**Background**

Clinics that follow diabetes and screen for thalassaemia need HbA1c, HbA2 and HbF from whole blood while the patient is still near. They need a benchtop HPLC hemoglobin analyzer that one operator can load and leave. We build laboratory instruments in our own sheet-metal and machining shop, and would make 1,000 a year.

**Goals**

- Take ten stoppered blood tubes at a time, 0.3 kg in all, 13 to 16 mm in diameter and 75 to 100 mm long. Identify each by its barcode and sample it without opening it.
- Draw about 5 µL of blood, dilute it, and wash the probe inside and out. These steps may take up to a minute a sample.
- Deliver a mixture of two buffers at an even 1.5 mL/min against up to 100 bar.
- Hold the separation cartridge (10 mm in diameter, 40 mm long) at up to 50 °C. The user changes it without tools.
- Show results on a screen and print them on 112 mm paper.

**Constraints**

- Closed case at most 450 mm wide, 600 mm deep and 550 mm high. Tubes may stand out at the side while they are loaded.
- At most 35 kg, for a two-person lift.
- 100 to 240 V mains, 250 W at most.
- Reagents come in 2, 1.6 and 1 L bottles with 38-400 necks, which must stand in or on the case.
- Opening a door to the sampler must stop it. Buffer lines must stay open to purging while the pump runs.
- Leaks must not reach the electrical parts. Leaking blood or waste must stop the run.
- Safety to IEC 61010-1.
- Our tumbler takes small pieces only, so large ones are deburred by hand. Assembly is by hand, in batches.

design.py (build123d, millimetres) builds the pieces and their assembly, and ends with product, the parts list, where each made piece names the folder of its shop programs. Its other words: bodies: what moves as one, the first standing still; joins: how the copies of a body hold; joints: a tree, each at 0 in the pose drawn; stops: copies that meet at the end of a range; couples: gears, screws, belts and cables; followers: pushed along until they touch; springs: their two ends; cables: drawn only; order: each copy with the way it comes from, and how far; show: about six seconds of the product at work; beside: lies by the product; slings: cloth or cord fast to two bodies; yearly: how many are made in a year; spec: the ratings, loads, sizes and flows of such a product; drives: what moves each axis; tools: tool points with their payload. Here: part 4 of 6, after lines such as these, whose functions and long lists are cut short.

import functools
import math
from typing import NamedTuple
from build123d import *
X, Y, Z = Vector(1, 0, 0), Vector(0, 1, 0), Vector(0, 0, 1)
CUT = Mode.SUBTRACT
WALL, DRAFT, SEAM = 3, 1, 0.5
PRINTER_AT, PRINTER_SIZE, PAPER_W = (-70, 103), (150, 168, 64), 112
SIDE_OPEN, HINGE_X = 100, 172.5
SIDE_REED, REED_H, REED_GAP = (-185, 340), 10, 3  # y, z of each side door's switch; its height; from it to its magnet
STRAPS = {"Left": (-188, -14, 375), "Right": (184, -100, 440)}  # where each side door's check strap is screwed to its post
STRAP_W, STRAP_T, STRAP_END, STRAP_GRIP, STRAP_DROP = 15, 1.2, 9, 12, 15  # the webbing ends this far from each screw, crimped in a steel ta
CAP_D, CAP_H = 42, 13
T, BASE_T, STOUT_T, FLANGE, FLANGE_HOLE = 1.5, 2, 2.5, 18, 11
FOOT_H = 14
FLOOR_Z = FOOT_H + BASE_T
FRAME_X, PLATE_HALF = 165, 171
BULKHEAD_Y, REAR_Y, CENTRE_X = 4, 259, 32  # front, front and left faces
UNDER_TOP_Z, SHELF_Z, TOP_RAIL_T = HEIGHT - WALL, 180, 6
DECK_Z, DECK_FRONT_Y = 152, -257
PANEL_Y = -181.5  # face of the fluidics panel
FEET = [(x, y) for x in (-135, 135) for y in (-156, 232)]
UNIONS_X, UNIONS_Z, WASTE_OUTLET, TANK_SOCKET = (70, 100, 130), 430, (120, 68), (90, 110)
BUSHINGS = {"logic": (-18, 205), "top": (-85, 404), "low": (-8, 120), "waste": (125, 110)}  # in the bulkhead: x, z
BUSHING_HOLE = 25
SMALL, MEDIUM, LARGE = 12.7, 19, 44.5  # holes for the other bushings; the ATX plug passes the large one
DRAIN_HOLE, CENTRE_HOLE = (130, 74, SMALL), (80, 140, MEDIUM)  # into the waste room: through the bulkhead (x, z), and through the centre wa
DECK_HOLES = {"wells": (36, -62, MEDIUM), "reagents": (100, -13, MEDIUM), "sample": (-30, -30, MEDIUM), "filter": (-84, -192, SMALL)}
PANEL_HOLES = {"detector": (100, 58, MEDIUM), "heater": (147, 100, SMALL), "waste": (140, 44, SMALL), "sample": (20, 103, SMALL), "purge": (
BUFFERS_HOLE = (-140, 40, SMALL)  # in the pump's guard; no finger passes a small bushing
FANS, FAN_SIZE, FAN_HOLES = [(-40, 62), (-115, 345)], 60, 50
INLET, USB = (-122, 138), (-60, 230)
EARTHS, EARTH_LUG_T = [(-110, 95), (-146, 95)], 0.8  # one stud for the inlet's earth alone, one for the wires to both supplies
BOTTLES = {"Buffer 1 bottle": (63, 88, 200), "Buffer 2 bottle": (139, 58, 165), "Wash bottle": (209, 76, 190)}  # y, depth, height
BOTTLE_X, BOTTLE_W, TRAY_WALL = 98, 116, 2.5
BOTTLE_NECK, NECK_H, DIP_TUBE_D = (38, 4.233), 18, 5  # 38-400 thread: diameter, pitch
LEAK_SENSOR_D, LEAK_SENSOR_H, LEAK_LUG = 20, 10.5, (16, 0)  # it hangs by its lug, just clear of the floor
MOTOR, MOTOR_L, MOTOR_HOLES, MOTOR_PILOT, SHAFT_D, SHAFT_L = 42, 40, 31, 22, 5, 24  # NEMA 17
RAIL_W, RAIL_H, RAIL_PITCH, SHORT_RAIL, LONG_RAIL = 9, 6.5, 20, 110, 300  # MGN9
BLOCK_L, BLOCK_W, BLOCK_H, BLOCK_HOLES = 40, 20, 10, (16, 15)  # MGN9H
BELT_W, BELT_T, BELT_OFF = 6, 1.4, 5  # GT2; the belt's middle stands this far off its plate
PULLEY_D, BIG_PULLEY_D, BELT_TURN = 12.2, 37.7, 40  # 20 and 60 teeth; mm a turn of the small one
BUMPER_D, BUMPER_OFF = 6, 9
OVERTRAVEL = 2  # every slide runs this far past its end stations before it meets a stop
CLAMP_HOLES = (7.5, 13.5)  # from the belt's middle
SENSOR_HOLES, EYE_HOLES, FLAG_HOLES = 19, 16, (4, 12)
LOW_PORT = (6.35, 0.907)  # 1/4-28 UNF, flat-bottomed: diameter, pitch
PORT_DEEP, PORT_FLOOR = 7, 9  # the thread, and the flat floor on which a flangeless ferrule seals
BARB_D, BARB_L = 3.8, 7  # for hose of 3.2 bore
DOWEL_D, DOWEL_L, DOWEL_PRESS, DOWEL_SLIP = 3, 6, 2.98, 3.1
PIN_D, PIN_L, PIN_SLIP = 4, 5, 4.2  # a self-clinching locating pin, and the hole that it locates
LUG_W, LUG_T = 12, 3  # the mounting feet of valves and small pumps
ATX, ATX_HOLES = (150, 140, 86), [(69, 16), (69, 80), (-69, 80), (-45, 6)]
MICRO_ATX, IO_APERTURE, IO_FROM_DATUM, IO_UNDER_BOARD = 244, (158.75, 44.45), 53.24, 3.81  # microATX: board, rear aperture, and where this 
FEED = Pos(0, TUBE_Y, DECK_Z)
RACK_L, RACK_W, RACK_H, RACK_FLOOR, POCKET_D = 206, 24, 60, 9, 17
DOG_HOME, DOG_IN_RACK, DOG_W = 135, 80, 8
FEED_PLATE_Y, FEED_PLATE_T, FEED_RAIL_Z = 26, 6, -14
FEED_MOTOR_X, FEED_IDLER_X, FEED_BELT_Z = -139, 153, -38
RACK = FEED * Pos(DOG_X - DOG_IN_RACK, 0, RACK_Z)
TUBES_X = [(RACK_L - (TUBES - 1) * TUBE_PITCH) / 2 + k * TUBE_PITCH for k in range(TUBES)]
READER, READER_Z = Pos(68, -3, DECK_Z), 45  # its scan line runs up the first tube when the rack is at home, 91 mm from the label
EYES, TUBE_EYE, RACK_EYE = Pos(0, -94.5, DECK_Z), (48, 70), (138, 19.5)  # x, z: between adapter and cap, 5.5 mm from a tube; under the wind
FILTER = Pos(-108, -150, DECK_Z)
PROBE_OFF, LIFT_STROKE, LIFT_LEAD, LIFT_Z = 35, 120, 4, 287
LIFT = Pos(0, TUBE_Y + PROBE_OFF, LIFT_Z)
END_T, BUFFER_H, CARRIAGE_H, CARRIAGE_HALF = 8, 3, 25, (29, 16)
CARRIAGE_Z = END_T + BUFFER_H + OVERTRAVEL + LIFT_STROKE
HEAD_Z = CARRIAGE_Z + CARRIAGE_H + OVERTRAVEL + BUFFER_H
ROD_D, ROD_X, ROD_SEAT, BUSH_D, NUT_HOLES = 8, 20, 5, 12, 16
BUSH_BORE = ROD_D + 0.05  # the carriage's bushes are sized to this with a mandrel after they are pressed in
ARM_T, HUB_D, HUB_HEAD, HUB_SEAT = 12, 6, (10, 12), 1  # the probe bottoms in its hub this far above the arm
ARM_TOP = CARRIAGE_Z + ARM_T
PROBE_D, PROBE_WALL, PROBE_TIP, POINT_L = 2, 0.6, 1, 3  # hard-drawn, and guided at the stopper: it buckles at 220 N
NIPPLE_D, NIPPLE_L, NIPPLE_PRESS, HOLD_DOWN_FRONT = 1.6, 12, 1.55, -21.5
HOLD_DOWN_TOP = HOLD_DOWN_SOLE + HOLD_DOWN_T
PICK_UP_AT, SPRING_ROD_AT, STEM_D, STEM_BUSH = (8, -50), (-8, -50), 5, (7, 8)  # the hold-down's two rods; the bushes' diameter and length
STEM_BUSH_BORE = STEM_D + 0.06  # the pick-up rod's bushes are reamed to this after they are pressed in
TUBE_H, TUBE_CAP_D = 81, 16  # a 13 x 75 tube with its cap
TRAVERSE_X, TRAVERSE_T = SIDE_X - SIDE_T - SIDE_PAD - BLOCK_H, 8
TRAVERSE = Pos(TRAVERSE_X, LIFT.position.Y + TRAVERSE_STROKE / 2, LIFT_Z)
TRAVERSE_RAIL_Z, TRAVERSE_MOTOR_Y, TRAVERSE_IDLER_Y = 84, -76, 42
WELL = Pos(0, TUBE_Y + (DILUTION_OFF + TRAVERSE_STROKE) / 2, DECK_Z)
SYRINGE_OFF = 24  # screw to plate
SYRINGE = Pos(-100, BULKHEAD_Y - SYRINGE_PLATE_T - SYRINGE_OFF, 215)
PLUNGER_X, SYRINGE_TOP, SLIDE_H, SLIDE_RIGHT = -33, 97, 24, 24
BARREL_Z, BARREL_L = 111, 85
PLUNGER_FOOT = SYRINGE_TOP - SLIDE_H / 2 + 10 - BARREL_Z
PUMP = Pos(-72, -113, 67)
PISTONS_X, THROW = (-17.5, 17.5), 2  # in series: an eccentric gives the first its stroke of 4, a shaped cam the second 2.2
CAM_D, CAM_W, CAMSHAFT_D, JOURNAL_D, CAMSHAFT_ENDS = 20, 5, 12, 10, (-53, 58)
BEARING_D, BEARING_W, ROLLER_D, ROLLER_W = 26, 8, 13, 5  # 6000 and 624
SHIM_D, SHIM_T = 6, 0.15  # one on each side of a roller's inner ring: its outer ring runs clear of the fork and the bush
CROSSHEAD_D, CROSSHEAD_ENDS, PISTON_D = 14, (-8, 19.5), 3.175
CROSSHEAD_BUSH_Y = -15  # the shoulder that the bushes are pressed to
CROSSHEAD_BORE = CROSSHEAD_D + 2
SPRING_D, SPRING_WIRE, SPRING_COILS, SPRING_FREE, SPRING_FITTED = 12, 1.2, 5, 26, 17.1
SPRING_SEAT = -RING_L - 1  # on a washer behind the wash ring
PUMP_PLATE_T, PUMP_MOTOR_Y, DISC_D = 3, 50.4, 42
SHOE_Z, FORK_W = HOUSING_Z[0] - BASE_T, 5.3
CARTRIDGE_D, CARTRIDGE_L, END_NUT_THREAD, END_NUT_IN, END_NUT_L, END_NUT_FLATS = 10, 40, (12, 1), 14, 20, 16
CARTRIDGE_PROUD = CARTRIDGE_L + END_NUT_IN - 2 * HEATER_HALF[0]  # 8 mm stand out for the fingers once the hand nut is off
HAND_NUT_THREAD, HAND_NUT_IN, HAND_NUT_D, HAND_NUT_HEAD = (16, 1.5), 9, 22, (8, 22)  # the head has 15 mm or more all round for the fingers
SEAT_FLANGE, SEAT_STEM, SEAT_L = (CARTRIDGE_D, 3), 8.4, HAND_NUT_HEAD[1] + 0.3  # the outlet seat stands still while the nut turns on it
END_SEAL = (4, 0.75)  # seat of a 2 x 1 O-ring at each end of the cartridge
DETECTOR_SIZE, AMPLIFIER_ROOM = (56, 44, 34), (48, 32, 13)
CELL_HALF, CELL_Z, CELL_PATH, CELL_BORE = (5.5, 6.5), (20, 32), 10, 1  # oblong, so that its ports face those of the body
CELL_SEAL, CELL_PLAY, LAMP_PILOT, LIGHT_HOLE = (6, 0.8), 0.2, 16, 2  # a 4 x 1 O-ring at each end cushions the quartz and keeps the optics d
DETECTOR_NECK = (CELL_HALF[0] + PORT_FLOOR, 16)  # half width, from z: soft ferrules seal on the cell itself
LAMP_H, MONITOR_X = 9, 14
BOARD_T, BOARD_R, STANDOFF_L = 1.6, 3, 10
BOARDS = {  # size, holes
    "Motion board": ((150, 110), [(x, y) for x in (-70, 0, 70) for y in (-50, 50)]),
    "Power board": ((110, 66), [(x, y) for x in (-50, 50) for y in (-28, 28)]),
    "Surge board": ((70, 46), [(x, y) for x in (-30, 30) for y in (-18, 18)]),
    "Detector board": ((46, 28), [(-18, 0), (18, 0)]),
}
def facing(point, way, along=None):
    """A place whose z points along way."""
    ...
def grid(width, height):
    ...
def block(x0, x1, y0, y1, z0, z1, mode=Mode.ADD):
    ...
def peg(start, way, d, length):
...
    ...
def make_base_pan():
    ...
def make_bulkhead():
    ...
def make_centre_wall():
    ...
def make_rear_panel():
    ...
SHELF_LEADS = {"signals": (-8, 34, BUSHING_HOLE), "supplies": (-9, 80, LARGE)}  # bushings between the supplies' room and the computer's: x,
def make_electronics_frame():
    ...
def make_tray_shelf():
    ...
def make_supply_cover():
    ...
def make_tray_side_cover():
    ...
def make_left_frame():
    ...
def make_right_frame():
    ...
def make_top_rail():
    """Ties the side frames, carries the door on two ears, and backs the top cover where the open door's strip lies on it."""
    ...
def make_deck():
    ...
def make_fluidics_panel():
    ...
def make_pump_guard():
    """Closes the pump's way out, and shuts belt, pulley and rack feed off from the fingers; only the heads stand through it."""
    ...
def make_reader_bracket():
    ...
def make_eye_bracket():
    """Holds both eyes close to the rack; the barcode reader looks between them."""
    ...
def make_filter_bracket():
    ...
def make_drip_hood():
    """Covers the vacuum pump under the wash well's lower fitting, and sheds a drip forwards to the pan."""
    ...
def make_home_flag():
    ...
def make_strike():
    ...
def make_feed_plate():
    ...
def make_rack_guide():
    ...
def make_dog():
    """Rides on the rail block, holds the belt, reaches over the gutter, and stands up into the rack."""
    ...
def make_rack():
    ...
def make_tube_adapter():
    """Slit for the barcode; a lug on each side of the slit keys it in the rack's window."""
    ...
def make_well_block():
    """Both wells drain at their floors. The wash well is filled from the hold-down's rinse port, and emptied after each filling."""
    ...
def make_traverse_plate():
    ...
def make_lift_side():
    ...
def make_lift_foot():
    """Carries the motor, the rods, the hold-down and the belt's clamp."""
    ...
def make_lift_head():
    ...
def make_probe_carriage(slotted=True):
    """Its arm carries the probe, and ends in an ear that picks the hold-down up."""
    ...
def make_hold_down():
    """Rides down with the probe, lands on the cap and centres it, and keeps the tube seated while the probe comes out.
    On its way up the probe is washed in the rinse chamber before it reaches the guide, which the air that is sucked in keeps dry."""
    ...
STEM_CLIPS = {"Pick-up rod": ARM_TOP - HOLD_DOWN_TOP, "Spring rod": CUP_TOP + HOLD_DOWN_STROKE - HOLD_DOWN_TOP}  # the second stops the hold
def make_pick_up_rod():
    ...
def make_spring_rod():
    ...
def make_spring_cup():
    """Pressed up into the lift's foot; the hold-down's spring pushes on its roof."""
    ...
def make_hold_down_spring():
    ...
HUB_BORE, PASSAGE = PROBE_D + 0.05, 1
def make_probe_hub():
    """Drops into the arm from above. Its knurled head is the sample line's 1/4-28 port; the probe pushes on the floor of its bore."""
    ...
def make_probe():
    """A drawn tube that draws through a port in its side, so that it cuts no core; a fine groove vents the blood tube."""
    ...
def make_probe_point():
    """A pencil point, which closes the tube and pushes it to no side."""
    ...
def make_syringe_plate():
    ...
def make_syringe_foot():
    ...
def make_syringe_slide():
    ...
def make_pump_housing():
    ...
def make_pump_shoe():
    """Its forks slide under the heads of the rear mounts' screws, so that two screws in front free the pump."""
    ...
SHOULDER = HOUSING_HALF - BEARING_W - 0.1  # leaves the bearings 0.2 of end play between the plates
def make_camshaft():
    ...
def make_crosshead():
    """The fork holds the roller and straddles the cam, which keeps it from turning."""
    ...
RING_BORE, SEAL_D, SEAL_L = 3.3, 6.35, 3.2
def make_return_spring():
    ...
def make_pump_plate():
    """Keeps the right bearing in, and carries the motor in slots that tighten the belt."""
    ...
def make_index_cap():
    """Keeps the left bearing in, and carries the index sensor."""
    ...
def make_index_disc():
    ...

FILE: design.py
HAND_NUT_TIP = -CARTRIDGE_PROUD - HAND_NUT_IN
HAND_NUT_OUTSIDE = [(7, HAND_NUT_TIP), (HAND_NUT_THREAD[0] / 2, HAND_NUT_TIP + 1), (HAND_NUT_THREAD[0] / 2, HAND_NUT_HEAD[0]), (HAND_NUT_D / 2, HAND_NUT_HEAD[0]),
                    (HAND_NUT_D / 2, HAND_NUT_HEAD[1] - 1), (HAND_NUT_D / 2 - 1, HAND_NUT_HEAD[1])]
HAND_NUT_RELIEF = (1.5 - CARTRIDGE_PROUD, HAND_NUT_HEAD[0], 7)  # the neck
SEAT = [(SEAT_FLANGE[0] / 2 - 0.3, 0), (SEAT_FLANGE[0] / 2, 0.3), (SEAT_FLANGE[0] / 2, SEAT_FLANGE[1]), (SEAT_STEM / 2, SEAT_FLANGE[1]), (SEAT_STEM / 2, SEAT_L - 0.3), (SEAT_STEM / 2 - 0.3, SEAT_L)]


def make_hand_nut():
    """Knurled and hollow: it takes the cartridge's outlet end, which lies at z = 0, and presses the outlet seat on it by finger force."""
    with BuildPart() as nut:
        turned([(0, HAND_NUT_TIP), *HAND_NUT_OUTSIDE, (0, HAND_NUT_HEAD[1])])
        groove(*HAND_NUT_RELIEF)
        bore([(0, 0, HAND_NUT_TIP)], Z, CARTRIDGE_D + 0.2, SEAT_FLANGE[1] - HAND_NUT_TIP, 0.6)
        bore([(0, 0, 0)], Z, SEAT_STEM + 0.2, HAND_NUT_HEAD[1])
    return nut.part


def make_outlet_seat():
    """A swivel in the hand nut: it carries the O-ring and the line to the detector, whose fitting keeps the nut on it."""
    with BuildPart() as seat:
        turned([(0, 0), *SEAT, (0, SEAT_L)])
        bore([(0, 0, 0)], Z, *END_SEAL)
        port([(0, 0, SEAT_L)], -Z, LOW_PORT, PASSAGE, SEAT_L)
    return seat.part


CELL_POCKET, WEEP_D = rectangle(*(s * (half + 0.05) for half in CELL_HALF for s in (-1, 1)), 2.1), 2.05


def make_detector_body():
    (w, d, h), (room_w, room_d, deep), (neck, step) = DETECTOR_SIZE, AMPLIFIER_ROOM, DETECTOR_NECK
    with BuildPart() as body:
        pad(rectangle(-w / 2, w / 2, -d / 2, d / 2, 3), "z", 0, step)
        block(-neck, neck, -d / 2, d / 2, step, h)
        pad(rectangle(-room_w / 2, room_w / 2, -room_d / 2, room_d / 2, 3.2), "z", 0, deep - 1.5, CUT)
        pad(rectangle(-14, 14, -room_d / 2 + 2, room_d / 2 - 2, 3.2), "z", 0, deep, CUT)  # relief under the board
        bore([(0, 0, h)], -Z, LAMP_PILOT, h - CELL_Z[1], 0.4)
        pad(CELL_POCKET, "z", *CELL_Z, CUT)
        bore([(0, 0, CELL_Z[0])], -Z, *CELL_SEAL)
        bore([(0, 0, deep)], Z, 5.6, 4)
        bore([(0, 0, deep)], Z, LIGHT_HOLE, CELL_Z[0] - deep)
        bore([(0, -d / 2, CELL_Z[0] + 1.5)], Y, WEEP_D, d / 2 - CELL_HALF[1])  # a leak drips into the tray
        for s in SIDES.values():
            port([(s * neck, 0, sum(CELL_Z) / 2)], X * -s, LOW_PORT, 2, PORT_FLOOR)
        screw_holes("Detector body", DETECTOR)
    return body.part


LAMP_FOOT, LAMP_R = CELL_Z[1] + CELL_PLAY - DETECTOR_SIZE[2], DETECTOR_NECK[0]
LAMP_HOLDER = [(LAMP_PILOT / 2 - 0.45, LAMP_FOOT), (LAMP_PILOT / 2 - 0.05, LAMP_FOOT + 0.4), (LAMP_PILOT / 2 - 0.05, 0), (LAMP_R, 0), (LAMP_R, LAMP_H - 0.3), (LAMP_R - 0.3, LAMP_H)]
LAMP_SEAT, MONITOR_SEAT, MONITOR_HOLE = 5.1, (5.5, 5.7), 2.5


def make_lamp_holder():
    """Presses the flow cell home through an O-ring and holds the LED over it;"""
    side = [(LAMP_R, 0, LAMP_H / 2)]
    with BuildPart() as holder:
        turned([(0, LAMP_FOOT), *LAMP_HOLDER, (0, LAMP_H)])
        bore([(0, 0, LAMP_H)], -Z, LAMP_SEAT, LAMP_H)
        bore([(0, 0, LAMP_FOOT)], Z, LIGHT_HOLE, -LAMP_FOOT)
        bore([(0, 0, LAMP_FOOT)], Z, CELL_SEAL[0], CELL_SEAL[1] - CELL_PLAY)
        bore(side, -X, *MONITOR_SEAT)
        bore(side, -X, MONITOR_HOLE, LAMP_R)
        screw_holes("Lamp holder", LAMP)
    return holder.part


# ================================================================ circuit boards
def bare_board(name):
    (w, h), holes = BOARDS[name]
    with BuildPart() as board:
        pad(rectangle(-w / 2, w / 2, -h / 2, h / 2, BOARD_R), "z", 0, BOARD_T)
        bore([(*at, 0) for at in holes], Z, 3.2, BOARD_T)
    return board.part


def make_motion_board():
    return bare_board("Motion board")


def make_power_board():
    return bare_board("Power board")


def make_surge_board():
    return bare_board("Surge board")


def make_detector_board():
    return bare_board("Detector board")


# ================================================================ bought parts
def simple(*profile, hole=0):
    """A round part from its (radius, z) outline, with a hole through it."""
    with BuildPart() as part:
        turned([(hole / 2, profile[0][1]), *profile, (hole / 2, profile[-1][1])])
    return part.part


def ring(hole, outside, z0, z1):
    return simple((outside / 2, z0), (outside / 2, z1), hole=hole)


def hexagon(across, z0, z1, mode=Mode.ADD):
    r = across / math.sqrt(3)
    pad(outline([(r * math.cos(k * math.pi / 3), r * math.sin(k * math.pi / 3)) for k in range(6)]), "z", z0, z1, mode)


def make_screw(name):
    d, length = screw_size(name)
    shank = [(0, -length), (0.38 * d, -length), (d / 2, 0.12 * d - length), (d / 2, 0)]
    with BuildPart() as screw:
        if name.startswith("Cap"):
            head = {3: 5.5, 4: 7}[d] / 2
            turned([*shank, (head, 0), (head, 0.9 * d), (head - 0.1 * d, d), (0, d)])
            hexagon(0.8 * d, 0.45 * d, d, CUT)
        elif name.startswith("Button"):
            turned([*shank, (0.95 * d, 0), (0.95 * d, 0.08 * d), (0.8 * d, 0.55 * d, 0.5 * d), (0, 0.55 * d)])
            hexagon(0.63 * d, 0.2 * d, 0.55 * d, CUT)
        elif name.startswith("Shoulder"):
            shoulder, long, head = SHOULDERS[name]
            turned([*shank, (shoulder / 2, 0), (shoulder / 2, long), (head / 2, long), (head / 2, long + 2), (0, long + 2)])
            hexagon(shoulder / 2, long + 0.3, long + 2, CUT)
        else:
            turned([*shank, (6, 0), (6, 2.5), (5.5, 3), (0, 3)])
            block(-6, 6, -0.6, 0.6, 1.8, 3, CUT)
    return screw.part


def make_nut(d):
    across, high = {3: (5.5, 2.4), 4: (7, 3.2), 6: (10, 3.2), 8: (13, 4)}[d]
    with BuildPart() as nut:
        hexagon(across, 0, high)
        bore([(0, 0, 0)], Z, d, high)
    return nut.part


def make_clinch_nut(d):
    shank, body, high = CLINCH[d]
    return simple((shank / 2, -0.9), (shank / 2, 0), (body / 2, 0), (body / 2, high), hole=d)


def make_e_clip():
    with BuildPart() as clip:
        add(ring(4, 9, 0, 0.7))
        block(0, 4.5, -1.7, 1.7, 0, 0.7, CUT)
    return clip.part


def make_o_ring(hole, cord):
    with BuildPart() as o_ring:
        Torus((hole + cord) / 2, cord / 2)
    return o_ring.part


def make_cable_clip():
    with BuildPart() as clip:
        block(-4, 4, -5, 5, 0, 1.4)
        boss([(-4, 0, CLIP_HIGH)], X, CLIP_BORE + 2, 8)
        bore([(-4, 0, CLIP_HIGH)], X, CLIP_BORE, 8)
    return clip.part


def make_bushing(hole):
    return simple((hole / 2 - 0.4, -T), (hole / 2 + 0.04, 0.5 - T), (hole / 2 + 0.04, 0), (1.1 * hole / 2 + 0.5, 0), (1.1 * hole / 2 + 0.5, 1.5), hole=0.84 * hole)


def make_stepper():
    """Its face lies at z = 0, its socket on the +y side."""
    half = MOTOR / 2
    with BuildPart() as motor:
        for z0, z1, corner in ((-8, 0, 3), (8 - MOTOR_L, -8, 6), (-MOTOR_L, 8 - MOTOR_L, 3)):
            c = half - corner
            pad(outline([(half, -c), (half, c), (c, half), (-c, half), (-half, c), (-half, -c), (-c, -half), (c, -half)]), "z", z0, z1)
        boss([(0, 0, 0)], Z, MOTOR_PILOT, 2)
        block(-8, 8, half, half + 6, 1 - MOTOR_L, 9 - MOTOR_L)
        bore([(0, 0, -8)], -Z, 22.4, MOTOR_L - 16)
        bore([(0, 0, 2)], -Z, SHAFT_D + 0.05, MOTOR_L)
        bore([(*at, 0) for at in MOTOR_SPOTS], -Z, 3, 5)
    return motor.part


ROTOR = [(SHAFT_D / 2, 3 - MOTOR_L), (SHAFT_D / 2, 8.1 - MOTOR_L), (11, 8.1 - MOTOR_L), (11, -8.1), (SHAFT_D / 2, -8.1)]


def make_stepper_rotor():
    with BuildPart() as rotor:
        add(simple(*ROTOR, (SHAFT_D / 2, SHAFT_L - 0.4), (SHAFT_D / 2 - 0.4, SHAFT_L)))
        block(-3, 3, SHAFT_D / 2 - 0.5, 3, SHAFT_L - 15, SHAFT_L, CUT)
    return rotor.part


def make_screw_rotor(length, journal=0):
    end = [(SHAFT_D / 2 + 0.002, length), (SHAFT_D / 2 + 0.002, length + journal)] if journal else [(3, length + 1)]
    return simple(*ROTOR, (SHAFT_D / 2, 2.5), (4, 2.5), (4, length), *end)


def make_screw_nut():
    """Its flange bears at z = 0."""
    with BuildPart() as nut:
        add(simple((10.8, -3.5), (10.8, 0), (5.05, 0), (5.05, 15), hole=8.05))
        bore([(0, y, 0) for y, _ in pair(NUT_HOLES)], -Z, 3, 3.5)
    return nut.part


PULLEY_SCREW_Z = 12.5


def make_pulley(d, shaft, hub):
    z0, z1 = BELT_OFF - 3.5, BELT_OFF + 3.5
    with BuildPart() as pulley:
        add(simple((d / 2 + 1.9, z0 - 1), (d / 2 + 1.9, z0), (d / 2, z0), (d / 2, z1), (d / 2 + 1.9, z1), (d / 2 + 1.9, z1 + 1), (hub / 2 - 0.2, z1 + 1), (hub / 2 - 0.2, 16), hole=shaft + 0.02))
        bore([(0, 0, PULLEY_SCREW_Z)], Y, 3, hub)
    return pulley.part


def make_idler():
    z0, z1, r = BELT_OFF - 3.4, BELT_OFF + 3.4, PULLEY_D / 2
    return simple((8, z0 - 0.8), (8, z0), (r, z0), (r, z1), (8, z1), (8, z1 + 0.8), hole=5.05)


def make_idler_stud():
    return simple((2, -13), (2, 0), (4, 0), (4, 0.7), (2.5, 0.7), (2.5, 9.3), (4, 9.3), (4, 11))


def make_belt(span, far=PULLEY_D):
    """A closed belt from a small pulley at the origin to another along x."""
    def loop(grow):
        r0, r1 = PULLEY_D / 2 + grow, far / 2 + grow
        way = Vector((r0 - r1) / span, math.sqrt(1 - ((r0 - r1) / span) ** 2))
        a, b, flip = way * r0, X * span + way * r1, lambda v: Vector(v.X, -v.Y)
        return Face(Wire([Edge.make_line(a, b), Edge.make_three_point_arc(b, X * (span + r1), flip(b)), Edge.make_line(flip(b), flip(a)), Edge.make_three_point_arc(flip(a), X * -r0, a)]))

    with BuildPart() as belt:
        pad(loop(BELT_T), "z", BELT_OFF - BELT_W / 2, BELT_OFF + BELT_W / 2)
        pad(loop(0), "z", 0, 2 * BELT_OFF, CUT)
    return belt.part


def make_belt_clamp():
    with BuildPart() as clamp:
        block(-4, 17, -4, 4, 0, 3.5)
        block(-BELT_W / 2 - 0.2, BELT_W / 2 + 0.2, -4, 4, 0, BELT_T, CUT)
        bore([(x, 0, 0) for x in CLAMP_HOLES], Z, CLEARANCE[3], 3.5)
    return clamp.part


def make_rail(length):
    count = math.ceil(length / RAIL_PITCH)
    holes = [((k - (count - 1) / 2) * RAIL_PITCH, 0, RAIL_H) for k in range(count)]
    with BuildPart() as rail:
        block(-length / 2, length / 2, -RAIL_W / 2, RAIL_W / 2, 0, RAIL_H)
        for s in SIDES.values():
            block(-length / 2, length / 2, s * (RAIL_W / 2 - 0.8), s * RAIL_W / 2, 3.5, 5.3, CUT)
        bore(holes, -Z, 6, 3.5)
        bore(holes, -Z, 3.5, RAIL_H)
    return rail.part


def make_rail_block():
    with BuildPart() as carriage:
        block(-BLOCK_L / 2, BLOCK_L / 2, -BLOCK_W / 2, BLOCK_W / 2, 2, BLOCK_H)
        block(-BLOCK_L / 2, BLOCK_L / 2, -RAIL_W / 2 - 0.03, RAIL_W / 2 + 0.03, 2, RAIL_H + 0.03, CUT)
        for s in SIDES.values():
            block(-BLOCK_L / 2, BLOCK_L / 2, s * (RAIL_W / 2 - 0.77), s * (RAIL_W / 2 + 1), 3.53, 5.27)
        bore([(*at, BLOCK_H) for at in BLOCK_SPOTS], -Z, 3, 3)
    return carriage.part


def make_slot_sensor():
    with BuildPart() as sensor:
        pad(slot(0, 0, 24.5, 6.3), "z", 0, 3)
        block(-6, 6, -3.15, 3.15, 3, 10.8)
        block(-1.55, 1.55, -4, 4, 3, 10.8, CUT)
        bore([(*at, 0) for at in pair(SENSOR_HOLES)], Z, 3.2, 3)
    return sensor.part


def make_reflective_sensor():
    with BuildPart() as sensor:
        pad(rectangle(-12, 12, -5, 5, 2), "z", 0, 7)
        bore([(*at, 0) for at in pair(EYE_HOLES)], Z, 3.2, 7)
    return sensor.part


def lugs(spots):
    """Feet that reach from a unit's middle out to its screws."""
    for x, y in spots:
        reach = math.hypot(x, y)
        pad(slot(reach / 2, 0, reach + LUG_W, LUG_W).rotate(Axis.Z, math.degrees(math.atan2(y, x))), "z", 0, LUG_T)


def make_unit(name, place, boxes=(), rounds=()):
    """The outside of a unit: boxes (x, x, y, y, z, z) and rounds (start, way, diameter, length), with its screw holes."""
    with BuildPart() as unit:
        for x0, x1, y0, y1, z0, z1 in boxes:
            pad(rectangle(x0, x1, y0, y1, min(2, (x1 - x0) / 4, (y1 - y0) / 4)), "z", z0, z1)
        if rounds:
            add([peg(*r) for r in rounds])
        if name in FOOTED_UNITS:
            lugs(FOOTED_UNITS[name][1])
        screw_holes(name, place)
    return unit.part


INJECTOR_PORTS = [(10 * math.cos(k * math.pi / 3), 10 * math.sin(k * math.pi / 3)) for k in range(6)]
UNITS = {  # place, boxes, rounds
    "Display": (DISPLAY, [(-71, 71, -52, 52, 0, DISPLAY_T)], []),
    "Touch board": (TOUCH_BOARD, [(-30, 30, -14, 14, 0, BOARD_T), (-6, 6, -6, 6, BOARD_T, 3.2), (10, 20, -12, -6, BOARD_T, 7), (-20, -10, 6, 12, BOARD_T, 6)], []),
    "Motherboard": (MOTHERBOARD, [(*[edge + size for edge in MOTHERBOARD_CORNER for size in (0, MICRO_ATX)], 0, BOARD_T),
                                  (-117.6, -117, IO_Y[0] + 0.2, IO_Y[1] - 0.2, IO_Z[0] + 0.2, IO_Z[1] - 0.2), (-119, -90, 46, 114, BOARD_T, 34), (-119, -90, -32, 36, BOARD_T, 28),
                                  (-62, -8, 22, 76, BOARD_T, 26), (14, 22, -34, 100, BOARD_T, 30), (78, 90, -40, 12, BOARD_T, 14), (78, 90, 16, 70, BOARD_T, 10), (-70, -20, -70, -60, BOARD_T, 12)], []),
    "ATX supply": (ATX_SUPPLY, [(-ATX[0] / 2, ATX[0] / 2, -ATX[1], 0, 0, ATX[2])], [((22, 0, 44), Y, 64, 1), ((-42, 0, 50), Y, 22, 16)]),
    "Motor supply": (MOTOR_SUPPLY, [(-64.5, 64.5, -48.5, 48.5, 0, 30)], []),
    "Hard disk": (DRIVE_CAGE, [(-50, 50, -35, 35, T, 11)], []),
    "Optical drive": (DRIVE_CAGE, [(-66, 62, -64, 64, 24, 36.7)], []),
    "Mains inlet": (on_rear(*INLET), [(-27, 27, -25, 25, 0, 3), (-23.5, 23.5, -13.5, 13.5, -26, 0), (8, 20, -9, 9, 3, 6)], []),
    "USB socket": (on_rear(*USB), [(-18, 18, -6, 6, -16, -T), (-7.5, 7.5, -4, 4, -T, 0)], []),
    "Barcode reader": (BARCODE, [(-22, 22, -14, 14, 0, 20), (-15, 15, -6, 6, 20, 21)], []),
    "Wash filter": (WASH_FILTER, [(-4, 4, -6, 6, 0, 9)], [((0, -11, 9), Y, 11, 22), ((0, -17, 9), Y, 5, 34)]),
    "Interlock switch": (REED, [(-14, 14, -6, 6, 0, REED_H)], []),
    "Proportioning valve": (PROPORTIONING, [(-14, 14, -13, 13, 0, 22)], [((0, 13, 11), Y, 19, 30), ((-6, -13, 11), -Y, 8, 9), ((6, -13, 11), -Y, 8, 9), ((14, 0, 14), X, 8, 9)]),
    "Purge valve": (PURGE, [], [((0, 0, 0), Z, 24, 20), ((0, 0, 20), Z, 6, 6), ((0, 0, 26), Z, 18, 10), ((-18, 0, 14), X, 7, 36), ((0, 0, 14), Y, 7, 17)]),
    "Damper": (DAMPER, [], [((0, 0, 0), Z, 62, 28), *[((25 * math.cos(k * math.pi / 4), 25 * math.sin(k * math.pi / 4), 28), Z, 7, 4) for k in range(8)],
                            ((-10, 0, 28), Z, 7, 9), ((10, 0, 28), Z, 7, 9)]),
    "Pressure sensor": (TRANSDUCER, [(-13, 13, -20, 20, 0, 24)], [((0, -12, 24), Z, 7, 9), ((0, 12, 24), Z, 7, 9)]),
    "Degasser": (DEGASSER, [(-36, 36, -22, 22, 0, 46)], [((x, y, 46), Z, 8, 9) for x in (-12, 12) for y in (-12, 12)] + [((-36, 0, 20), -X, BARB_D, BARB_L)]),
    "Vacuum pump": (VACUUM_PUMP, [(-22, 22, -13, 13, 0, 30)], [((0, 13, 15), Y, 24, 16), ((22, -5, 20), X, BARB_D, BARB_L)]),
    "Waste pump": (WASTE_PUMP, [(-28, 28, -22, 22, 0, 48)], [((-28, 0, 24), -X, 30, 26), ((16, -22, 34), -Y, BARB_D, BARB_L), ((16, 22, 34), Y, BARB_D, BARB_L)]),
    "Wash tee": (WASH_TEE, [(-21, 21, -8, 8, 0, 16)], [((x, 0, 16), Z, 8, 8) for x in range(-15, 16, 10)]),
    "Rinse pump": (RINSE_PUMP, [(-19, 19, -13, 13, 0, 8)], [((0, 0, 8), Z, 25, 38), ((-6, 0, 46), Z, 8, 8), ((6, 0, 46), Z, 8, 8)]),
    "Rinse valve": (RINSE_VALVE, [(-14, 14, -11, 11, 0, 22)], [((0, 0, 22), Z, 19, 24), *[((x, -11, 13), -Y, 8, 9) for x in (-9, 0, 9)]]),
    "Waste manifold": (MANIFOLD, [(-28, 28, -8, 8, 0, 40)], [((x, 0, 40), Z, 8, 8) for x in range(-20, 21, 10)] + [((0, 8, 34), Y, BARB_D, BARB_L)]),
    "Syringe valve": (SYRINGE_VALVE, [(-12, 12, -10, SYRINGE_OFF, 0, 22)], [((0, 6, 22), Z, 19, 22), ((-6, -10, 13), -Y, 8, 9), ((6, -10, 13), -Y, 8, 9)]),
}


def make_syringe_valve():
    with BuildPart() as valve:
        add(make_unit("Syringe valve", *UNITS["Syringe valve"]))
        bore([(0, 0, 0)], Z, LOW_PORT[0], PORT_DEEP)
    return valve.part


def make_shut_off_valve():
    with BuildPart() as valve:
        pad(rectangle(-12, 12, -9, 9, 2), "z", 0, 22)
        boss([(-12, 0, 11)], -X, 17, 24)
        boss([(*at, 22) for at in pair(10)], Z, 8, 8)
        lugs(VALVE_LUGS)
        bore([(*at, 0) for at in VALVE_LUGS], Z, CLEARANCE[3], LUG_T)
    return valve.part


def make_injection_valve():
    with BuildPart() as valve:
        add(make_unit("Injection valve", INJECTOR, [(-24, 24, -24, 24, -80, -T)], [((0, 0, -T), Z, 34, 28 + T), *[((*at, 28), Z, 6, 9) for at in INJECTOR_PORTS]]))
        bore([(0, 0, 20)], -Z, 20.1, 6.1)
        bore([(0, 0, 20)], -Z, 8.05, 100)
    return valve.part


def make_injection_rotor():
    """The rotor seal on its shaft, whose flatted end shows behind the actuator."""
    with BuildPart() as rotor:
        add(simple((4, -86), (4, 14), (10, 14), (10, 19.95)))
        block(-4, 4, 3, 4, -86, -81, CUT)
    return rotor.part


def make_barrel():
    with BuildPart() as barrel:
        add(simple((7, 0), (7, 8), (6, 8), (6, BARREL_L - 10), (7, BARREL_L - 10), (7, BARREL_L), (LOW_PORT[0] / 2, BARREL_L), (LOW_PORT[0] / 2, BARREL_L + PORT_DEEP), hole=1))
        bore([(0, 0, 0)], Z, 4.65, BARREL_L - 9)
    return barrel.part


def make_plunger():
    foot, tip = PLUNGER_FOOT, BARREL_L - 10 - OVERTRAVEL
    with BuildPart() as plunger:
        add(simple((5, foot), (5, foot + 10), (2, foot + 10), (2, tip - 7), (2.3, tip - 7), (2.3, tip)))
        bore([(0, 0, foot)], Z, 3, 8)
    return plunger.part


def make_fitting(across, high, barb=0):
    """A 1/4-28 tube nut, which presses its flat ferrule on the floor of the port; or an adapter with a hose barb."""
    d, pitch = LOW_PORT
    with BuildPart() as fitting:
        hexagon(across, 1, 1 + high)
        boss([(0, 0, 1 - PORT_DEEP)], Z, d, PORT_DEEP)
        boss([(0, 0, -PORT_FLOOR)], Z, d - pitch - 0.3, PORT_FLOOR)
        if barb:
            boss([(0, 0, 1 + high)], Z, BARB_D, barb)
        bore([(0, 0, -PORT_FLOOR)], Z, 2 if barb else 1, PORT_FLOOR + 1 + high + barb)
    return fitting.part


def strap_length(side):
    """Between its screws: it is taut when the door is open."""
    s, post, hinge = SIDES[side], Vector(STRAPS[side]), (LEFT_HINGES if side == "Left" else RIGHT_HINGES)[0]
    return round((post.rotate(Axis(hinge.position, Z * s), SIDE_OPEN) - Vector(s * FRAME_X, post.Y, post.Z - STRAP_DROP)).length)


def make_check_strap(side):
    """Stops the door far from its hinges; with the door shut it hangs in a loop."""
    (post, y, z), s = STRAPS[side], SIDES[side]
    radius = (s * post - FRAME_X) / 2
    foot = z - (strap_length(side) + STRAP_DROP - math.pi * (radius - 1.5 * STRAP_T)) / 2 - radius
    loop = lambda inset, top: outline([(s * (FRAME_X + inset), top), (s * (FRAME_X + inset), foot + inset, radius - inset), (post - s * inset, foot + inset, radius - inset), (post - s * inset, top)])
    with BuildPart() as strap:
        pad(loop(STRAP_T, z - STRAP_END), "y", y - STRAP_W / 2, y + STRAP_W / 2)
        pad(loop(2 * STRAP_T, z), "y", y - STRAP_W / 2, y + STRAP_W / 2, CUT)
        block(s * FRAME_X, s * (FRAME_X + radius), y - STRAP_W, y + STRAP_W, z - STRAP_DROP - STRAP_END, z, CUT)
    return strap.part


def make_strap_tab(nut=0):
    half, mouth = STRAP_W / 2 + STRAP_T, -STRAP_END - STRAP_GRIP
    with BuildPart() as tab:
        pad(outline([(mouth, -half), (7, -half, 5), (7, half, 5), (mouth, half)]), "z", 0, STRAP_T)
        block(mouth, STRAP_T - STRAP_END, -half, half, 0, 3 * STRAP_T)
        block(mouth, -STRAP_END, -STRAP_W / 2, STRAP_W / 2, STRAP_T, 2 * STRAP_T, CUT)
        if nut:
            hexagon(7, 0, nut)
        bore([(0, 0, 0)], Z, 4 if nut else CLEARANCE[4], STRAP_T + nut)
    return tab.part


def make_leak_sensor():
    with BuildPart() as sensor:
        boss([(0, 0, LUG_T)], -Z, LEAK_SENSOR_D, LEAK_SENSOR_H)
        pad(rectangle(0, LEAK_LUG[0] + 5, -5, 5, 3), "z", 0, LUG_T)
        bore([(*LEAK_LUG, 0)], Z, CLEARANCE[3], LUG_T)
    return sensor.part


def make_tank_socket():
    with BuildPart() as socket:
        add(simple((3.5, -7 - BARB_L), (3.5, -7), (4, -6.5), (4, 0), (6.5, 0), (6.5, 3)))
        bore([(0, 0, 3)], -Z, 3.6, 14)
    return socket.part


def make_union(inside):
    """A hose barb outside; inside, a gland or a second barb of this diameter."""
    return simple((inside / 2, -7 - BARB_L), (inside / 2, -7), (3.5, -7), (4, -6.5), (4, 0), (6.5, 0), (6.5, 3), (BARB_D / 2, 3), (BARB_D / 2, 3 + BARB_L), hole=2)


def make_pickup_coupling():
    """Its socket slips over the bottle's dip tube and seals on it with a lip."""
    with BuildPart() as coupling:
        add(simple((4.4, -COUPLING_OUT), (5, 0.6 - COUPLING_OUT), (5, CAP_NECK), (2.03, CAP_NECK), (2.03, CAP_H - 1), hole=2))
        bore([(0, 0, -COUPLING_OUT)], Z, DIP_TUBE_D + 0.2, COUPLING_SOCKET, 1)
        add(ring(DIP_TUBE_D - 0.3, 7, 3 - COUPLING_OUT, 4 - COUPLING_OUT))
    return coupling.part


def make_piston_seal():
    """A U-cup, open toward the pressure."""
    inner, outer, lip = PISTON_D / 2, SEAL_D / 2, 0.2
    with BuildPart() as seal:
        turned([(inner + 0.03, 0), (outer - 0.03, 0), (outer + lip, SEAL_L - 1.2), (outer + lip, SEAL_L - 0.4), (outer - 0.3, SEAL_L - 0.1),
                (outer - 0.4, 0.8), (inner + 0.4, 0.8), (inner + 0.3, SEAL_L - 0.1), (inner, SEAL_L - 0.4), (inner, SEAL_L - 1.2)])
    return seal.part


def make_hinge_leaf(moving):
    """Half of a butt hinge about z."""
    with BuildPart() as leaf:
        if moving:
            block(3.2, 12, -2 * T, -T, -20, 20)
            block(0.5, 4, -2 * T, -T, -9.9, 9.9)
            boss([(0, 0, -9.9)], Z, 6, 19.8)
            bore([(0, 0, -10)], Z, 3.05, 20)
        else:
            block(-23, -3.2, -2 * T, -T, -20, 20)
            for s in SIDES.values():
                boss([(0, 0, s * 10)], Z * s, 6, 10.5)
                block(-4, -0.5, -2 * T, -T, s * 10, s * 20.5)
            boss([(0, 0, -10)], Z, 3, 20)
        bore([(-x, -T, z) for x, z in (FLAP_SPOTS if moving else LEAF_SPOTS)], -Y, CLEARANCE[3], T)
    return leaf.part


def make_flow_cell():
    """A Z cell of black quartz with a clear window at each end: all the light that passes runs along the stream."""
    (w, d), middle, corner = CELL_HALF, sum(CELL_Z) / 2, 1.5
    with BuildPart() as cell:
        pad(outline([(w, corner - d), (w, d - corner), (w - corner, d), (corner - w, d), (-w, d - corner), (-w, corner - d), (corner - w, -d), (w - corner, -d)]), "z", *CELL_Z)
        bore([(0, 0, middle - CELL_PATH / 2)], Z, CELL_BORE, CELL_PATH)
        for s in SIDES.values():
            inner = Vector(0, 0, middle + s * (CELL_PATH - CELL_BORE) / 2)
            way = Vector(s * w, 0, middle) - inner
            bore([inner], way, 0.7, way.length + 1)
    return cell.part


def make_catch():
    with BuildPart() as catch:
        block(-12, 12, 4, 26, 0, 20)
        block(-12, 12, 0, 4, 11, 20)
        bore([(*at, 0) for at in CATCH_HOLES], Z, 3, 7)
    return catch.part


def make_grip_catch():
    """A rubber socket whose mouth closes behind the stud's ball."""
    socket = GRIP_CATCH.inverse() * BALL_STUD
    with BuildPart() as catch:
        block(-12, 12, 5, 26, 0, GRIP_H)
        add(ring(0, 12, -10, -3).moved(socket))
        add(simple((3.5, -15), (3.5, -8), (2.3, -7.2), (2.3, -4.5), (3.4, -2.9)).moved(socket), mode=CUT)
        bore([(*at, 0) for at in CATCH_HOLES], Z, CLEARANCE[3], GRIP_H)
    return catch.part


def make_ball_stud():
    with BuildPart() as stud:
        add(simple((1.5, -13), (3, -11), (3, -9), (2.2, -7.6), (2.2, -3), (5, -3), (5, 0)))
        bore([(0, 0, 0)], -Z, 2.5, 4)
    return stud.part


def make_interlock_magnet():
    with BuildPart() as magnet:
        block(-5, 5, -6.5, 6.5, -10, 0)
        bore([(0, 0, 0)], -Z, 2.5, 5)
    return magnet.part


def make_rubber_mount():
    high = PUMP.position.Z + SHOE_Z - FLOOR_Z
    with BuildPart() as mount:
        add(simple((2, -6), (2, 0), (7.5, 0), (7.5, high)))
        bore([(0, 0, high)], -Z, 4, 10)
    return mount.part


def make_foot():
    with BuildPart() as foot:
        add(simple((12, -FOOT_H), (15, 0), hole=4.4))
        bore([(0, 0, -FOOT_H)], Z, 10, FOOT_H - 6)
    return foot.part


def make_fan():
    half = FAN_SIZE / 2
    with BuildPart() as fan:
        pad(rectangle(-half, half, -half, half, 4), "z", -T - 20, -T)
        bore([(0, 0, -T)], -Z, FAN_SIZE - 3, 20)
        boss([(0, 0, -T - 19)], Z, 26, 17)
        add([Solid.make_box(17, 1.2, 14).moved(Rot(0, 0, k * 360 / 7) * Pos(12, 0, -T - 16) * Rot(40, 0, 0)) for k in range(7)])
        bore([(*at, -T) for at in grid(FAN_HOLES, FAN_HOLES)], -Z, 4, 9)
    return fan.part


def make_printer():
    """A 112 mm thermal printer: a ribbed front over a bowed seam, keys at the left, and a low cover over the roll."""
    (w, d, h), (left, right) = PRINTER_SIZE, (-42, 66)
    bow = lambda z: Edge.make_three_point_arc((left, z), ((left + right) / 2, z - 6), (right, z))
    with BuildPart() as printer:
        pad(outline([(-d / 2, 0), (d / 2, 0), (d / 2, h - 4, 4), (-26, h - 3), (-30, h - 2), (-d / 2, h - 4, 6)]), "x", -w / 2, w / 2)
        pad(outline([(-20, h - 6), (-14, h - 2, 8), (72, h - 2, 8), (d / 2 - 2, h - 6)]), "x", left, right)
        pad([rectangle(x - 0.5, x + 0.5, -d / 2 - 1, -34) for x in range(-30, 60, 8)], "z", h - 7, h, CUT)
        pad([rectangle(x - 0.5, x + 0.5, -d / 2 - 1, d / 2 + 1) for x in (left - 0.5, right + 0.5)] + [rectangle(-w / 2, left, -35, -34), rectangle(right, w / 2, -35, -34)], "z", h - 7, h, CUT)
        pad(Face(Wire([bow(h - 7), Edge.make_line((right, h - 7), (right, h - 8.5)), bow(h - 8.5), Edge.make_line((left, h - 8.5), (left, h - 7))])), "y", -d / 2, 2 - d / 2, CUT)
        pad([rectangle(-68, -50, -14, 8, 8), rectangle(-62, -58, -62, -40, 1), rectangle(-55, -51, -62, -40, 1)], "z", h - 6, h - 1)
        block(-PAPER_W / 2 + 8, PAPER_W / 2 + 9, -29, -27, h - 12, h, CUT)
    return printer.part


def make_paper():
    h = PRINTER_SIZE[2]
    with BuildPart() as paper:
        pad(outline([(-28.5, h - 12), (-28.5, h + 2), (-19.5, h + 8), (-19.2, h + 7.6), (-28, h + 1.7), (-28, h - 12)]), "x", 8.5 - PAPER_W / 2, 8.5 + PAPER_W / 2)
    return paper.part


def make_sample_tube():
    """A 13 x 75 blood tube."""
    with BuildPart() as tube:
        turned([(0, 0), (6.5, 0, 6), (6.5, 63), (TUBE_CAP_D / 2, 63), (TUBE_CAP_D / 2, TUBE_H), (PROBE_D / 2 + 0.1, TUBE_H), (PROBE_D / 2 + 0.1, 70), (5.5, 70), (5.5, 1, 5), (0, 1)])
    return tube.part


def make_bottle(depth, height):
    """With its dip tube, which fills the coupling's socket when the cap is screwed down."""
    dip_top = height + NECK_H - CAP_NECK - COUPLING_OUT + COUPLING_SOCKET - 0.5
    with BuildPart() as bottle:
        for inset, mode in ((0, Mode.ADD), (1.2, CUT)):
            body = prism(rectangle(inset - BOTTLE_W / 2, BOTTLE_W / 2 - inset, inset - depth / 2, depth / 2 - inset, 16 - inset), "z", inset, height - inset)
            add(body.fillet(12 - inset, body.faces().sort_by(Axis.Z)[-1].edges()) + peg((0, 0, height - 5), Z, NECK_ROOT - 0.4 - 2 * inset, NECK_H + 5), mode=mode)
        add(neck_thread(0.3).moved(Pos(0, 0, height + NECK_H - 2 - BOTTLE_NECK[1])))
        add(ring(3, DIP_TUBE_D, 1, dip_top))
        bore([(-3, 0, 3)], X, 2, 6)
    return bottle.part


# ================================================================ the fixings' hardware
HARDWARE = {}  # piece: [(fixing, place)]
for name, f in FIXINGS.items():
    HARDWARE.setdefault(f.screw, []).extend((name, at) for at in fastened(name))
    sheet, flipped = BASE_T if f.into == "Base pan" else T, Rot(180, 0, 0)
    mates = {"clinch": (f"Clinch nut M{f.d:g}", f.grip + sheet, flipped), "standoff": ("Standoff", f.grip + STANDOFF_L, Rot()),
             "insert": ("Insert", f.grip, Rot()), "nut": ("Nut M3", f.grip, flipped)}
    if f.thread in mates:
        mate, depth, turn = mates[f.thread]
        HARDWARE.setdefault(mate, []).extend((name, at * turn) for at in fastened(name, depth))

def copies(piece, shape):
    return [at * shape for _, at in HARDWARE[piece]]


def screws_of(piece):
    return copies(piece, make_screw(piece))


EARTH_STUDS, EARTH_LUGS = [inside_rear(*at, 0) for at in EARTHS], (1, 2)  # and how many lugs each has
LUG_PLACES = [stud * Pos(0, 0, T + k * EARTH_LUG_T) for stud, count in zip(EARTH_STUDS, EARTH_LUGS) for k in range(count)]
TANK_PLACE = on_rear(*TANK_SOCKET)
BUSHING_PLACES = [behind_bulkhead(x, z, T) for x, z in BUSHINGS.values()] + [Pos(*SHELF_LEADS["signals"][:2], SHELF_Z)]
BUSHED = ([("Deck", d, Pos(x, y, DECK_Z)) for x, y, d in DECK_HOLES.values()] + [("Fluidics panel", d, facing((x, PANEL_Y + T, z), Y)) for x, z, d in PANEL_HOLES.values()]
          + [("Pump guard", BUFFERS_HOLE[2], facing((BUFFERS_HOLE[0], PANEL_Y, BUFFERS_HOLE[1]), Y)), ("Bulkhead", DRAIN_HOLE[2], behind_bulkhead(*DRAIN_HOLE[:2], T)),
             ("Centre wall", CENTRE_HOLE[2], facing((CENTRE_X + T, *CENTRE_HOLE[:2]), X))])
bushed = lambda size: [place for _, d, place in BUSHED if d == size]
BEARING_PLACES = [CAMSHAFT * Pos(0, 0, z) for z in (-SHOULDER - BEARING_W, SHOULDER)]
ROD_PLACES = [LIFT * Pos(x, 0, 0) for x in (-ROD_X, ROD_X)]
TUBE_PLACES = [RACK * Pos(x, 0, 0) for x in TUBES_X]
PROBE_PLACE = LIFT * Pos(0, -PROBE_OFF, PROBE_TIP + POINT_L)
STEMS = dict(zip(STEM_CLIPS, (LIFT * Pos(*at, HOLD_DOWN_TOP) for at in (PICK_UP_AT, SPRING_ROD_AT))))
DOWEL_PLACES = [(name, at * Pos(0, 0, pins.proud - DOWEL_L)) for name, pins in DOWELS.items() for at in pins.places]
PISTON_PLACES = [at * Pos(0, 0, CROSSHEAD_ENDS[1]) for at in CROSSHEADS]
SET_SCREWS = [at * facing((0, r + 4, PULLEY_SCREW_Z), Y) for at, r in zip([*DRIVES, CAM_PULLEY], [SHAFT_D / 2 - 0.5] * 3 + [JOURNAL_D / 2 - 0.5])]

if __name__ == "__main__":
    stepper, rail_block, unit = make_stepper(), make_rail_block(), lambda name: UNITS[name][0] * make_unit(name, *UNITS[name])
    many = lambda places, shape: [at * shape for at in places]
    assembly = Compound(children=[
        # covers
        Location() * make_front_cover(),  # Front cover-1
        Location() * make_top_cover(),  # Top cover-1
        Location() * make_left_door(),  # Left door-1
        Location() * make_right_door(),  # Right door-1
        Location() * make_front_door(),  # Front door-1
        Location() * make_window_pane(),  # Window pane-1
        DOOR_STRIP * make_door_strip(),  # Door strip-1
        DOOR_CLAMP * make_door_clamp(),  # Door clamp-1
        Location() * make_low_panel(),  # Low panel-1
        PANEL_STRIP * make_panel_strip(),  # Panel strip-1
        STRIKE * make_strike(),  # Strike-1
        CATCH * make_catch(),  # Catch-1
        BALL_STUD * make_ball_stud(),  # Ball stud-1
        GRIP_CATCH * make_grip_catch(),  # Grip catch-1
        ACTUATOR * make_interlock_magnet(),  # Interlock magnet-1
        *many([REED, *SIDE_REEDS], make_unit("Interlock switch", *UNITS["Interlock switch"])),  # Interlock switch
        *many(LEFT_HINGES + RIGHT_HINGES, make_hinge_leaf(False)),  # Hinge leaf
        *many([at * Rot(0, 0, -DRAFT) for at in LEFT_HINGES + RIGHT_HINGES], make_hinge_leaf(True)),  # Hinge flap
        *many(DOOR_MAGNETS, ring(0, 10, 0, 3)),  # Door magnet
        Location() * make_check_strap("Left"),  # Left check strap-1
        Location() * make_check_strap("Right"),  # Right check strap-1
        *many(STRAP_EYES, make_strap_tab()),  # Strap eye
        *many(STRAP_ANCHORS, make_strap_tab(nut=5)),  # Strap anchor
        Location() * make_printer_tray(),  # Printer tray-1
        PRINTER * make_printer(),  # Printer-1
        PRINTER * make_paper(),  # Paper-1
        Location() * make_buffer_tray(),  # Buffer tray-1
        Location() * make_drip_tray(),  # Drip tray-1
        Location() * make_waste_tray(),  # Waste tray-1
        GUTTER_TOP * make_gutter(),  # Gutter-1
        *many(LEAK_SENSORS, make_leak_sensor()),  # Leak sensor
        Pos(BOTTLE_X, BOTTLES["Buffer 1 bottle"][0], SHELF_Z + TRAY_WALL) * make_bottle(*BOTTLES["Buffer 1 bottle"][1:]),  # Buffer 1 bottle-1
        Pos(BOTTLE_X, BOTTLES["Buffer 2 bottle"][0], SHELF_Z + TRAY_WALL) * make_bottle(*BOTTLES["Buffer 2 bottle"][1:]),  # Buffer 2 bottle-1
        Pos(BOTTLE_X, BOTTLES["Wash bottle"][0], SHELF_Z + TRAY_WALL) * make_bottle(*BOTTLES["Wash bottle"][1:]),  # Wash bottle-1
        *many(CAP_PLACES, make_bottle_cap()),  # Bottle cap
        *many(CAP_PLACES, make_pickup_coupling()),  # Pickup coupling
        *many(CAP_FITTINGS[::2], make_fitting(10, 12, BARB_L)),  # Cap fitting
        CAP_FITTINGS[1] * make_fitting(10, 12, BARB_L),  # Green cap fitting-1
        # chassis
        Location() * make_base_pan(),  # Base pan-1
        *many([Pos(*at, FOOT_H) for at in FEET], make_foot()),  # Foot
        Location() * make_bulkhead(),  # Bulkhead-1
        Location() * make_centre_wall(),  # Centre wall-1
        Location() * make_rear_panel(),  # Rear panel-1
        Location() * make_electronics_frame(),  # Electronics frame-1
        Location() * make_tray_shelf(),  # Tray shelf-1
        Location() * make_supply_cover(),  # Supply cover-1
        Location() * make_tray_side_cover(),  # Tray side cover-1
        *many(COVER_PINS, simple((3, -0.5), (3, 0), (PIN_D / 2 + 0.04, 0), (PIN_D / 2 + 0.04, PIN_L - 1), (1.2, PIN_L))),  # Cover pin
        Location() * make_left_frame(),  # Left frame-1
        Location() * make_right_frame(),  # Right frame-1
        Location() * make_top_rail(),  # Top rail-1
        Location() * make_deck(),  # Deck-1
        Location() * make_fluidics_panel(),  # Fluidics panel-1
        Location() * make_pump_guard(),  # Pump guard-1
        VACUUM_PUMP * make_drip_hood(),  # Drip hood-1
        *many(BUSHING_PLACES, make_bushing(BUSHING_HOLE)),  # Cable bushing
        Pos(*SHELF_LEADS["supplies"][:2], SHELF_Z) * make_bushing(LARGE),  # Large bushing-1
        *many(bushed(MEDIUM), make_bushing(MEDIUM)),  # Medium bushing
        *many(bushed(SMALL), make_bushing(SMALL)),  # Small bushing
        *many(CLIPS, make_cable_clip()),  # Cable clip
        *many(UNIONS[:3], make_union(6)),  # Bulkhead union
        UNIONS[3] * make_union(BARB_D),  # Waste union-1
        TANK_PLACE * make_tank_socket(),  # Tank socket-1
        *many([at * Pos(0, 0, -T - 4) for at in (*UNIONS, TANK_PLACE)], make_nut(8)),  # Union nut
        # parts that the axes share: rack feed, traverse, then pump or syringe
        *many(MOTORS, stepper),  # Stepper
        *many(MOTORS, make_stepper_rotor()),  # Stepper rotor
        *many(DRIVES, make_pulley(PULLEY_D, SHAFT_D, 14)),  # Pulley
        *many(SET_SCREWS, simple((1.15, -4), (1.5, -3.64), (1.5, 0))),  # Set screw
        *many([FEED_IDLER, TRAVERSE_IDLER], make_idler()),  # Idler
        *many([FEED_IDLER, TRAVERSE_IDLER], make_idler_stud()),  # Idler stud
        *many([FEED_IDLER * Pos(0, 0, -FEED_PLATE_T - 3.2), TRAVERSE_IDLER * Pos(0, 0, -TRAVERSE_T - 3.2), *(at * Pos(0, 0, EARTH_LUG_T) for at in LUG_PLACES[::2])], make_nut(4)),  # Nut M4
        *many([FEED_CLAMP, TRAVERSE_CLAMP], make_belt_clamp()),  # Belt clamp
        *many([FEED_BLOCK], rail_block),  # Feed block
        *many([TRAVERSE_BLOCK, SYRINGE_BLOCK], rail_block),  # Rail block
        *many([TRAVERSE_RAIL, SYRINGE_RAIL], make_rail(SHORT_RAIL)),  # Rail
        *many(BUMPERS, simple((1.5, -5), (1.5, 0), (BUMPER_D / 2, 0), (BUMPER_D / 2, 8))),  # Bumper
        *many(SENSORS, make_slot_sensor()),  # Slot sensor
        *many(FLAGS, make_home_flag()),  # Home flag
        *many([at for _, at in DOWEL_PLACES], simple((1.2, 0), (1.503, 0.3), (1.503, DOWEL_L - 0.3), (1.2, DOWEL_L))),  # Dowel
        # rack feed
        FEED * make_feed_plate(),  # Feed plate-1
        FEED_RAIL * make_rail(LONG_RAIL),  # Feed rail-1
        FEED_DRIVE * make_belt(FEED_IDLER_X - FEED_MOTOR_X),  # Feed belt-1
        DOG * make_dog(),  # Dog-1
        *many([FEED, FEED * Rot(0, 0, 180)], make_rack_guide()),  # Rack guide
        RACK * make_rack(),  # Rack-1
        RACK * Pos(DOG_IN_RACK + DOG_W / 2 + 2.5, 0, 3.5) * Box(5, 6.3, 5),  # Rack magnet-1
        *many([at * Pos(0, 0, RACK_H) for at in TUBE_PLACES], make_tube_adapter()),  # Tube adapter
        *many([at * Pos(0, 0, RACK_FLOOR) for at in TUBE_PLACES], make_sample_tube()),  # Sample tube
        *many([HOME_EYE, *READER_EYES], make_reflective_sensor()),  # Reflective sensor
        READER * make_reader_bracket(),  # Reader bracket-1
        EYES * make_eye_bracket(),  # Eye bracket-1
        unit("Barcode reader"),  # Barcode reader-1
        FILTER * make_filter_bracket(),  # Filter bracket-1
        unit("Wash filter"),  # Wash filter-1
        WELL * make_well_block(),  # Well block-1
        # traverse and lift
        TRAVERSE * make_traverse_plate(),  # Traverse plate-1
        TRAVERSE_DRIVE * make_belt(TRAVERSE_IDLER_Y - TRAVERSE_MOTOR_Y),  # Traverse belt-1
        LIFT * make_lift_side(),  # Lift side-1
        LIFT * make_lift_foot(),  # Lift foot-1
        LIFT * make_lift_head(),  # Lift head-1
        LIFT_MOTOR * stepper,  # Lift motor-1
        LIFT * make_screw_rotor(HEAD_Z, 5),  # Lift screw-1
        LIFT * Pos(0, 0, CARRIAGE_Z) * make_screw_nut(),  # Lift nut-1
        LIFT * Pos(0, 0, HEAD_Z) * ring(5, 8.5, 0, 5),  # Lift bearing inner-1
        LIFT * Pos(0, 0, HEAD_Z) * ring(8.55, 16, 0, 5),  # Lift bearing outer-1
        *many(ROD_PLACES, simple((3.5, END_T - ROD_SEAT), (4, END_T - ROD_SEAT + 0.5), (4, HEAD_Z + ROD_SEAT - 0.7), (3.5, HEAD_Z + ROD_SEAT - 0.2))),  # Guide rod
        *many([at * Pos(0, 0, z) for z in (END_T, HEAD_Z - BUFFER_H) for at in ROD_PLACES], ring(ROD_D - 0.3, 13, 0, BUFFER_H)),  # Buffer ring
        *many([at * Pos(0, 0, CARRIAGE_Z) for at in ROD_PLACES], ring(BUSH_BORE, BUSH_D + 0.04, 0, CARRIAGE_H)),  # Carriage bush
        LIFT * make_probe_carriage(),  # Probe carriage-1
        HOLD_DOWN * make_hold_down(),  # Hold-down-1
        *many(NIPPLES, ring(1.1, NIPPLE_D, -NIPPLE_L / 2, NIPPLE_L / 2)),  # Rinse nipple
        STEMS["Pick-up rod"] * make_pick_up_rod(),  # Pick-up rod-1
        STEMS["Spring rod"] * make_spring_rod(),  # Spring rod-1
        *many([at * Pos(0, 0, STEM_CLIPS[name]) * Rot(0, 0, 90) for name, at in STEMS.items()], make_e_clip()),  # E-clip
        *many([LIFT * Pos(*PICK_UP_AT, top - STEM_BUSH[1]) for top in (END_T, ARM_TOP)], ring(STEM_BUSH_BORE, STEM_BUSH[0] + 0.06, 0, STEM_BUSH[1])),  # Rod bush
        LIFT * Pos(*SPRING_ROD_AT, 0) * make_spring_cup(),  # Spring cup-1
        STEMS["Spring rod"] * make_hold_down_spring(),  # Hold-down spring-1
        HUB_PLACE * make_probe_hub(),  # Probe hub-1
        HUB_PLACE * Pos(0, 0, -ARM_T) * Rot(180, 0, 0) * make_nut(6),  # Probe nut-1
        PROBE_PLACE * make_probe(),  # Probe-1
        PROBE_PLACE * make_probe_point(),  # Probe point-1
        # syringe
        SYRINGE * make_syringe_plate(),  # Syringe plate-1
        SYRINGE * make_syringe_foot(),  # Syringe foot-1
        SYRINGE * make_syringe_slide(),  # Syringe slide-1
        SYRINGE_MOTOR * stepper,  # Syringe motor-1
        SYRINGE * make_screw_rotor(SYRINGE_TOP + SLIDE_H / 2),  # Syringe screw-1
        SYRINGE * Pos(0, 0, SYRINGE_TOP - SLIDE_H / 2) * make_screw_nut(),  # Syringe nut-1
        BARREL * make_barrel(),  # Syringe barrel-1
        BARREL * make_plunger(),  # Plunger-1
        SYRINGE_VALVE * make_syringe_valve(),  # Syringe valve-1
        # pump
        PUMP * make_pump_housing(),  # Pump housing-1
        PUMP * make_pump_shoe(),  # Pump shoe-1
        *copies(MOUNT, make_rubber_mount()),  # Rubber mount
        CAMSHAFT * make_camshaft(),  # Camshaft-1
        *many(BEARING_PLACES, ring(JOURNAL_D, 15.1, 0, BEARING_W)),  # Cam bearing inner
        *many(BEARING_PLACES, ring(15.15, BEARING_D, 0, BEARING_W)),  # Cam bearing outer
        PUMP * make_pump_plate(),  # Pump plate-1
        PUMP * make_index_cap(),  # Index cap-1
        CAMSHAFT * Pos(0, 0, CAMSHAFT_ENDS[0]) * make_index_disc(),  # Index disc-1
        CAM_PULLEY * make_pulley(BIG_PULLEY_D, JOURNAL_D, 20),  # Cam pulley-1
        PUMP_DRIVE * make_belt(PUMP_MOTOR_Y, BIG_PULLEY_D),  # Pump belt-1
        *many([PUMP * facing((x, CROSSHEAD_BUSH_Y, 0), -Y) for x in PISTONS_X], ring(CROSSHEAD_D + 0.02, CROSSHEAD_BORE + 0.04, 0, 20)),  # Crosshead bush
        *many(CROSSHEADS, make_crosshead()),  # Crosshead
        *many([at * facing((-ROLLER_W / 2, 0, 0), X) for at in CROSSHEADS], ring(4, ROLLER_D, 0, ROLLER_W)),  # Cam roller
        *many([at * facing((s * ROLLER_W / 2, 0, 0), X * s) for at in CROSSHEADS for s in SIDES.values()], ring(4.1, SHIM_D, 0, SHIM_T)),  # Roller shim
        *many([at * facing((-6, 0, 0), X) for at in CROSSHEADS], simple((1.6, 0), (2.003, 0.4), (2.003, 11.6), (1.6, 12))),  # Roller pin
        *many(PISTON_PLACES, simple((3.97, -3), (3.97, 0), (6.25, 0), (6.25, 2), (4, 2), (4, 8), (PISTON_D / 2, 8), (PISTON_D / 2, 45.7), (1.3, 46))),  # Piston
        *many([at * Pos(0, 0, SPRING_SEAT - SPRING_FITTED) for at in PUMP_HEADS], make_return_spring()),  # Return spring
        *many([at * Pos(0, 0, SPRING_SEAT) for at in PUMP_HEADS] + fastened("index disc", 1), ring(4.3, SPRING_D, 0, 1)),  # Backing washer
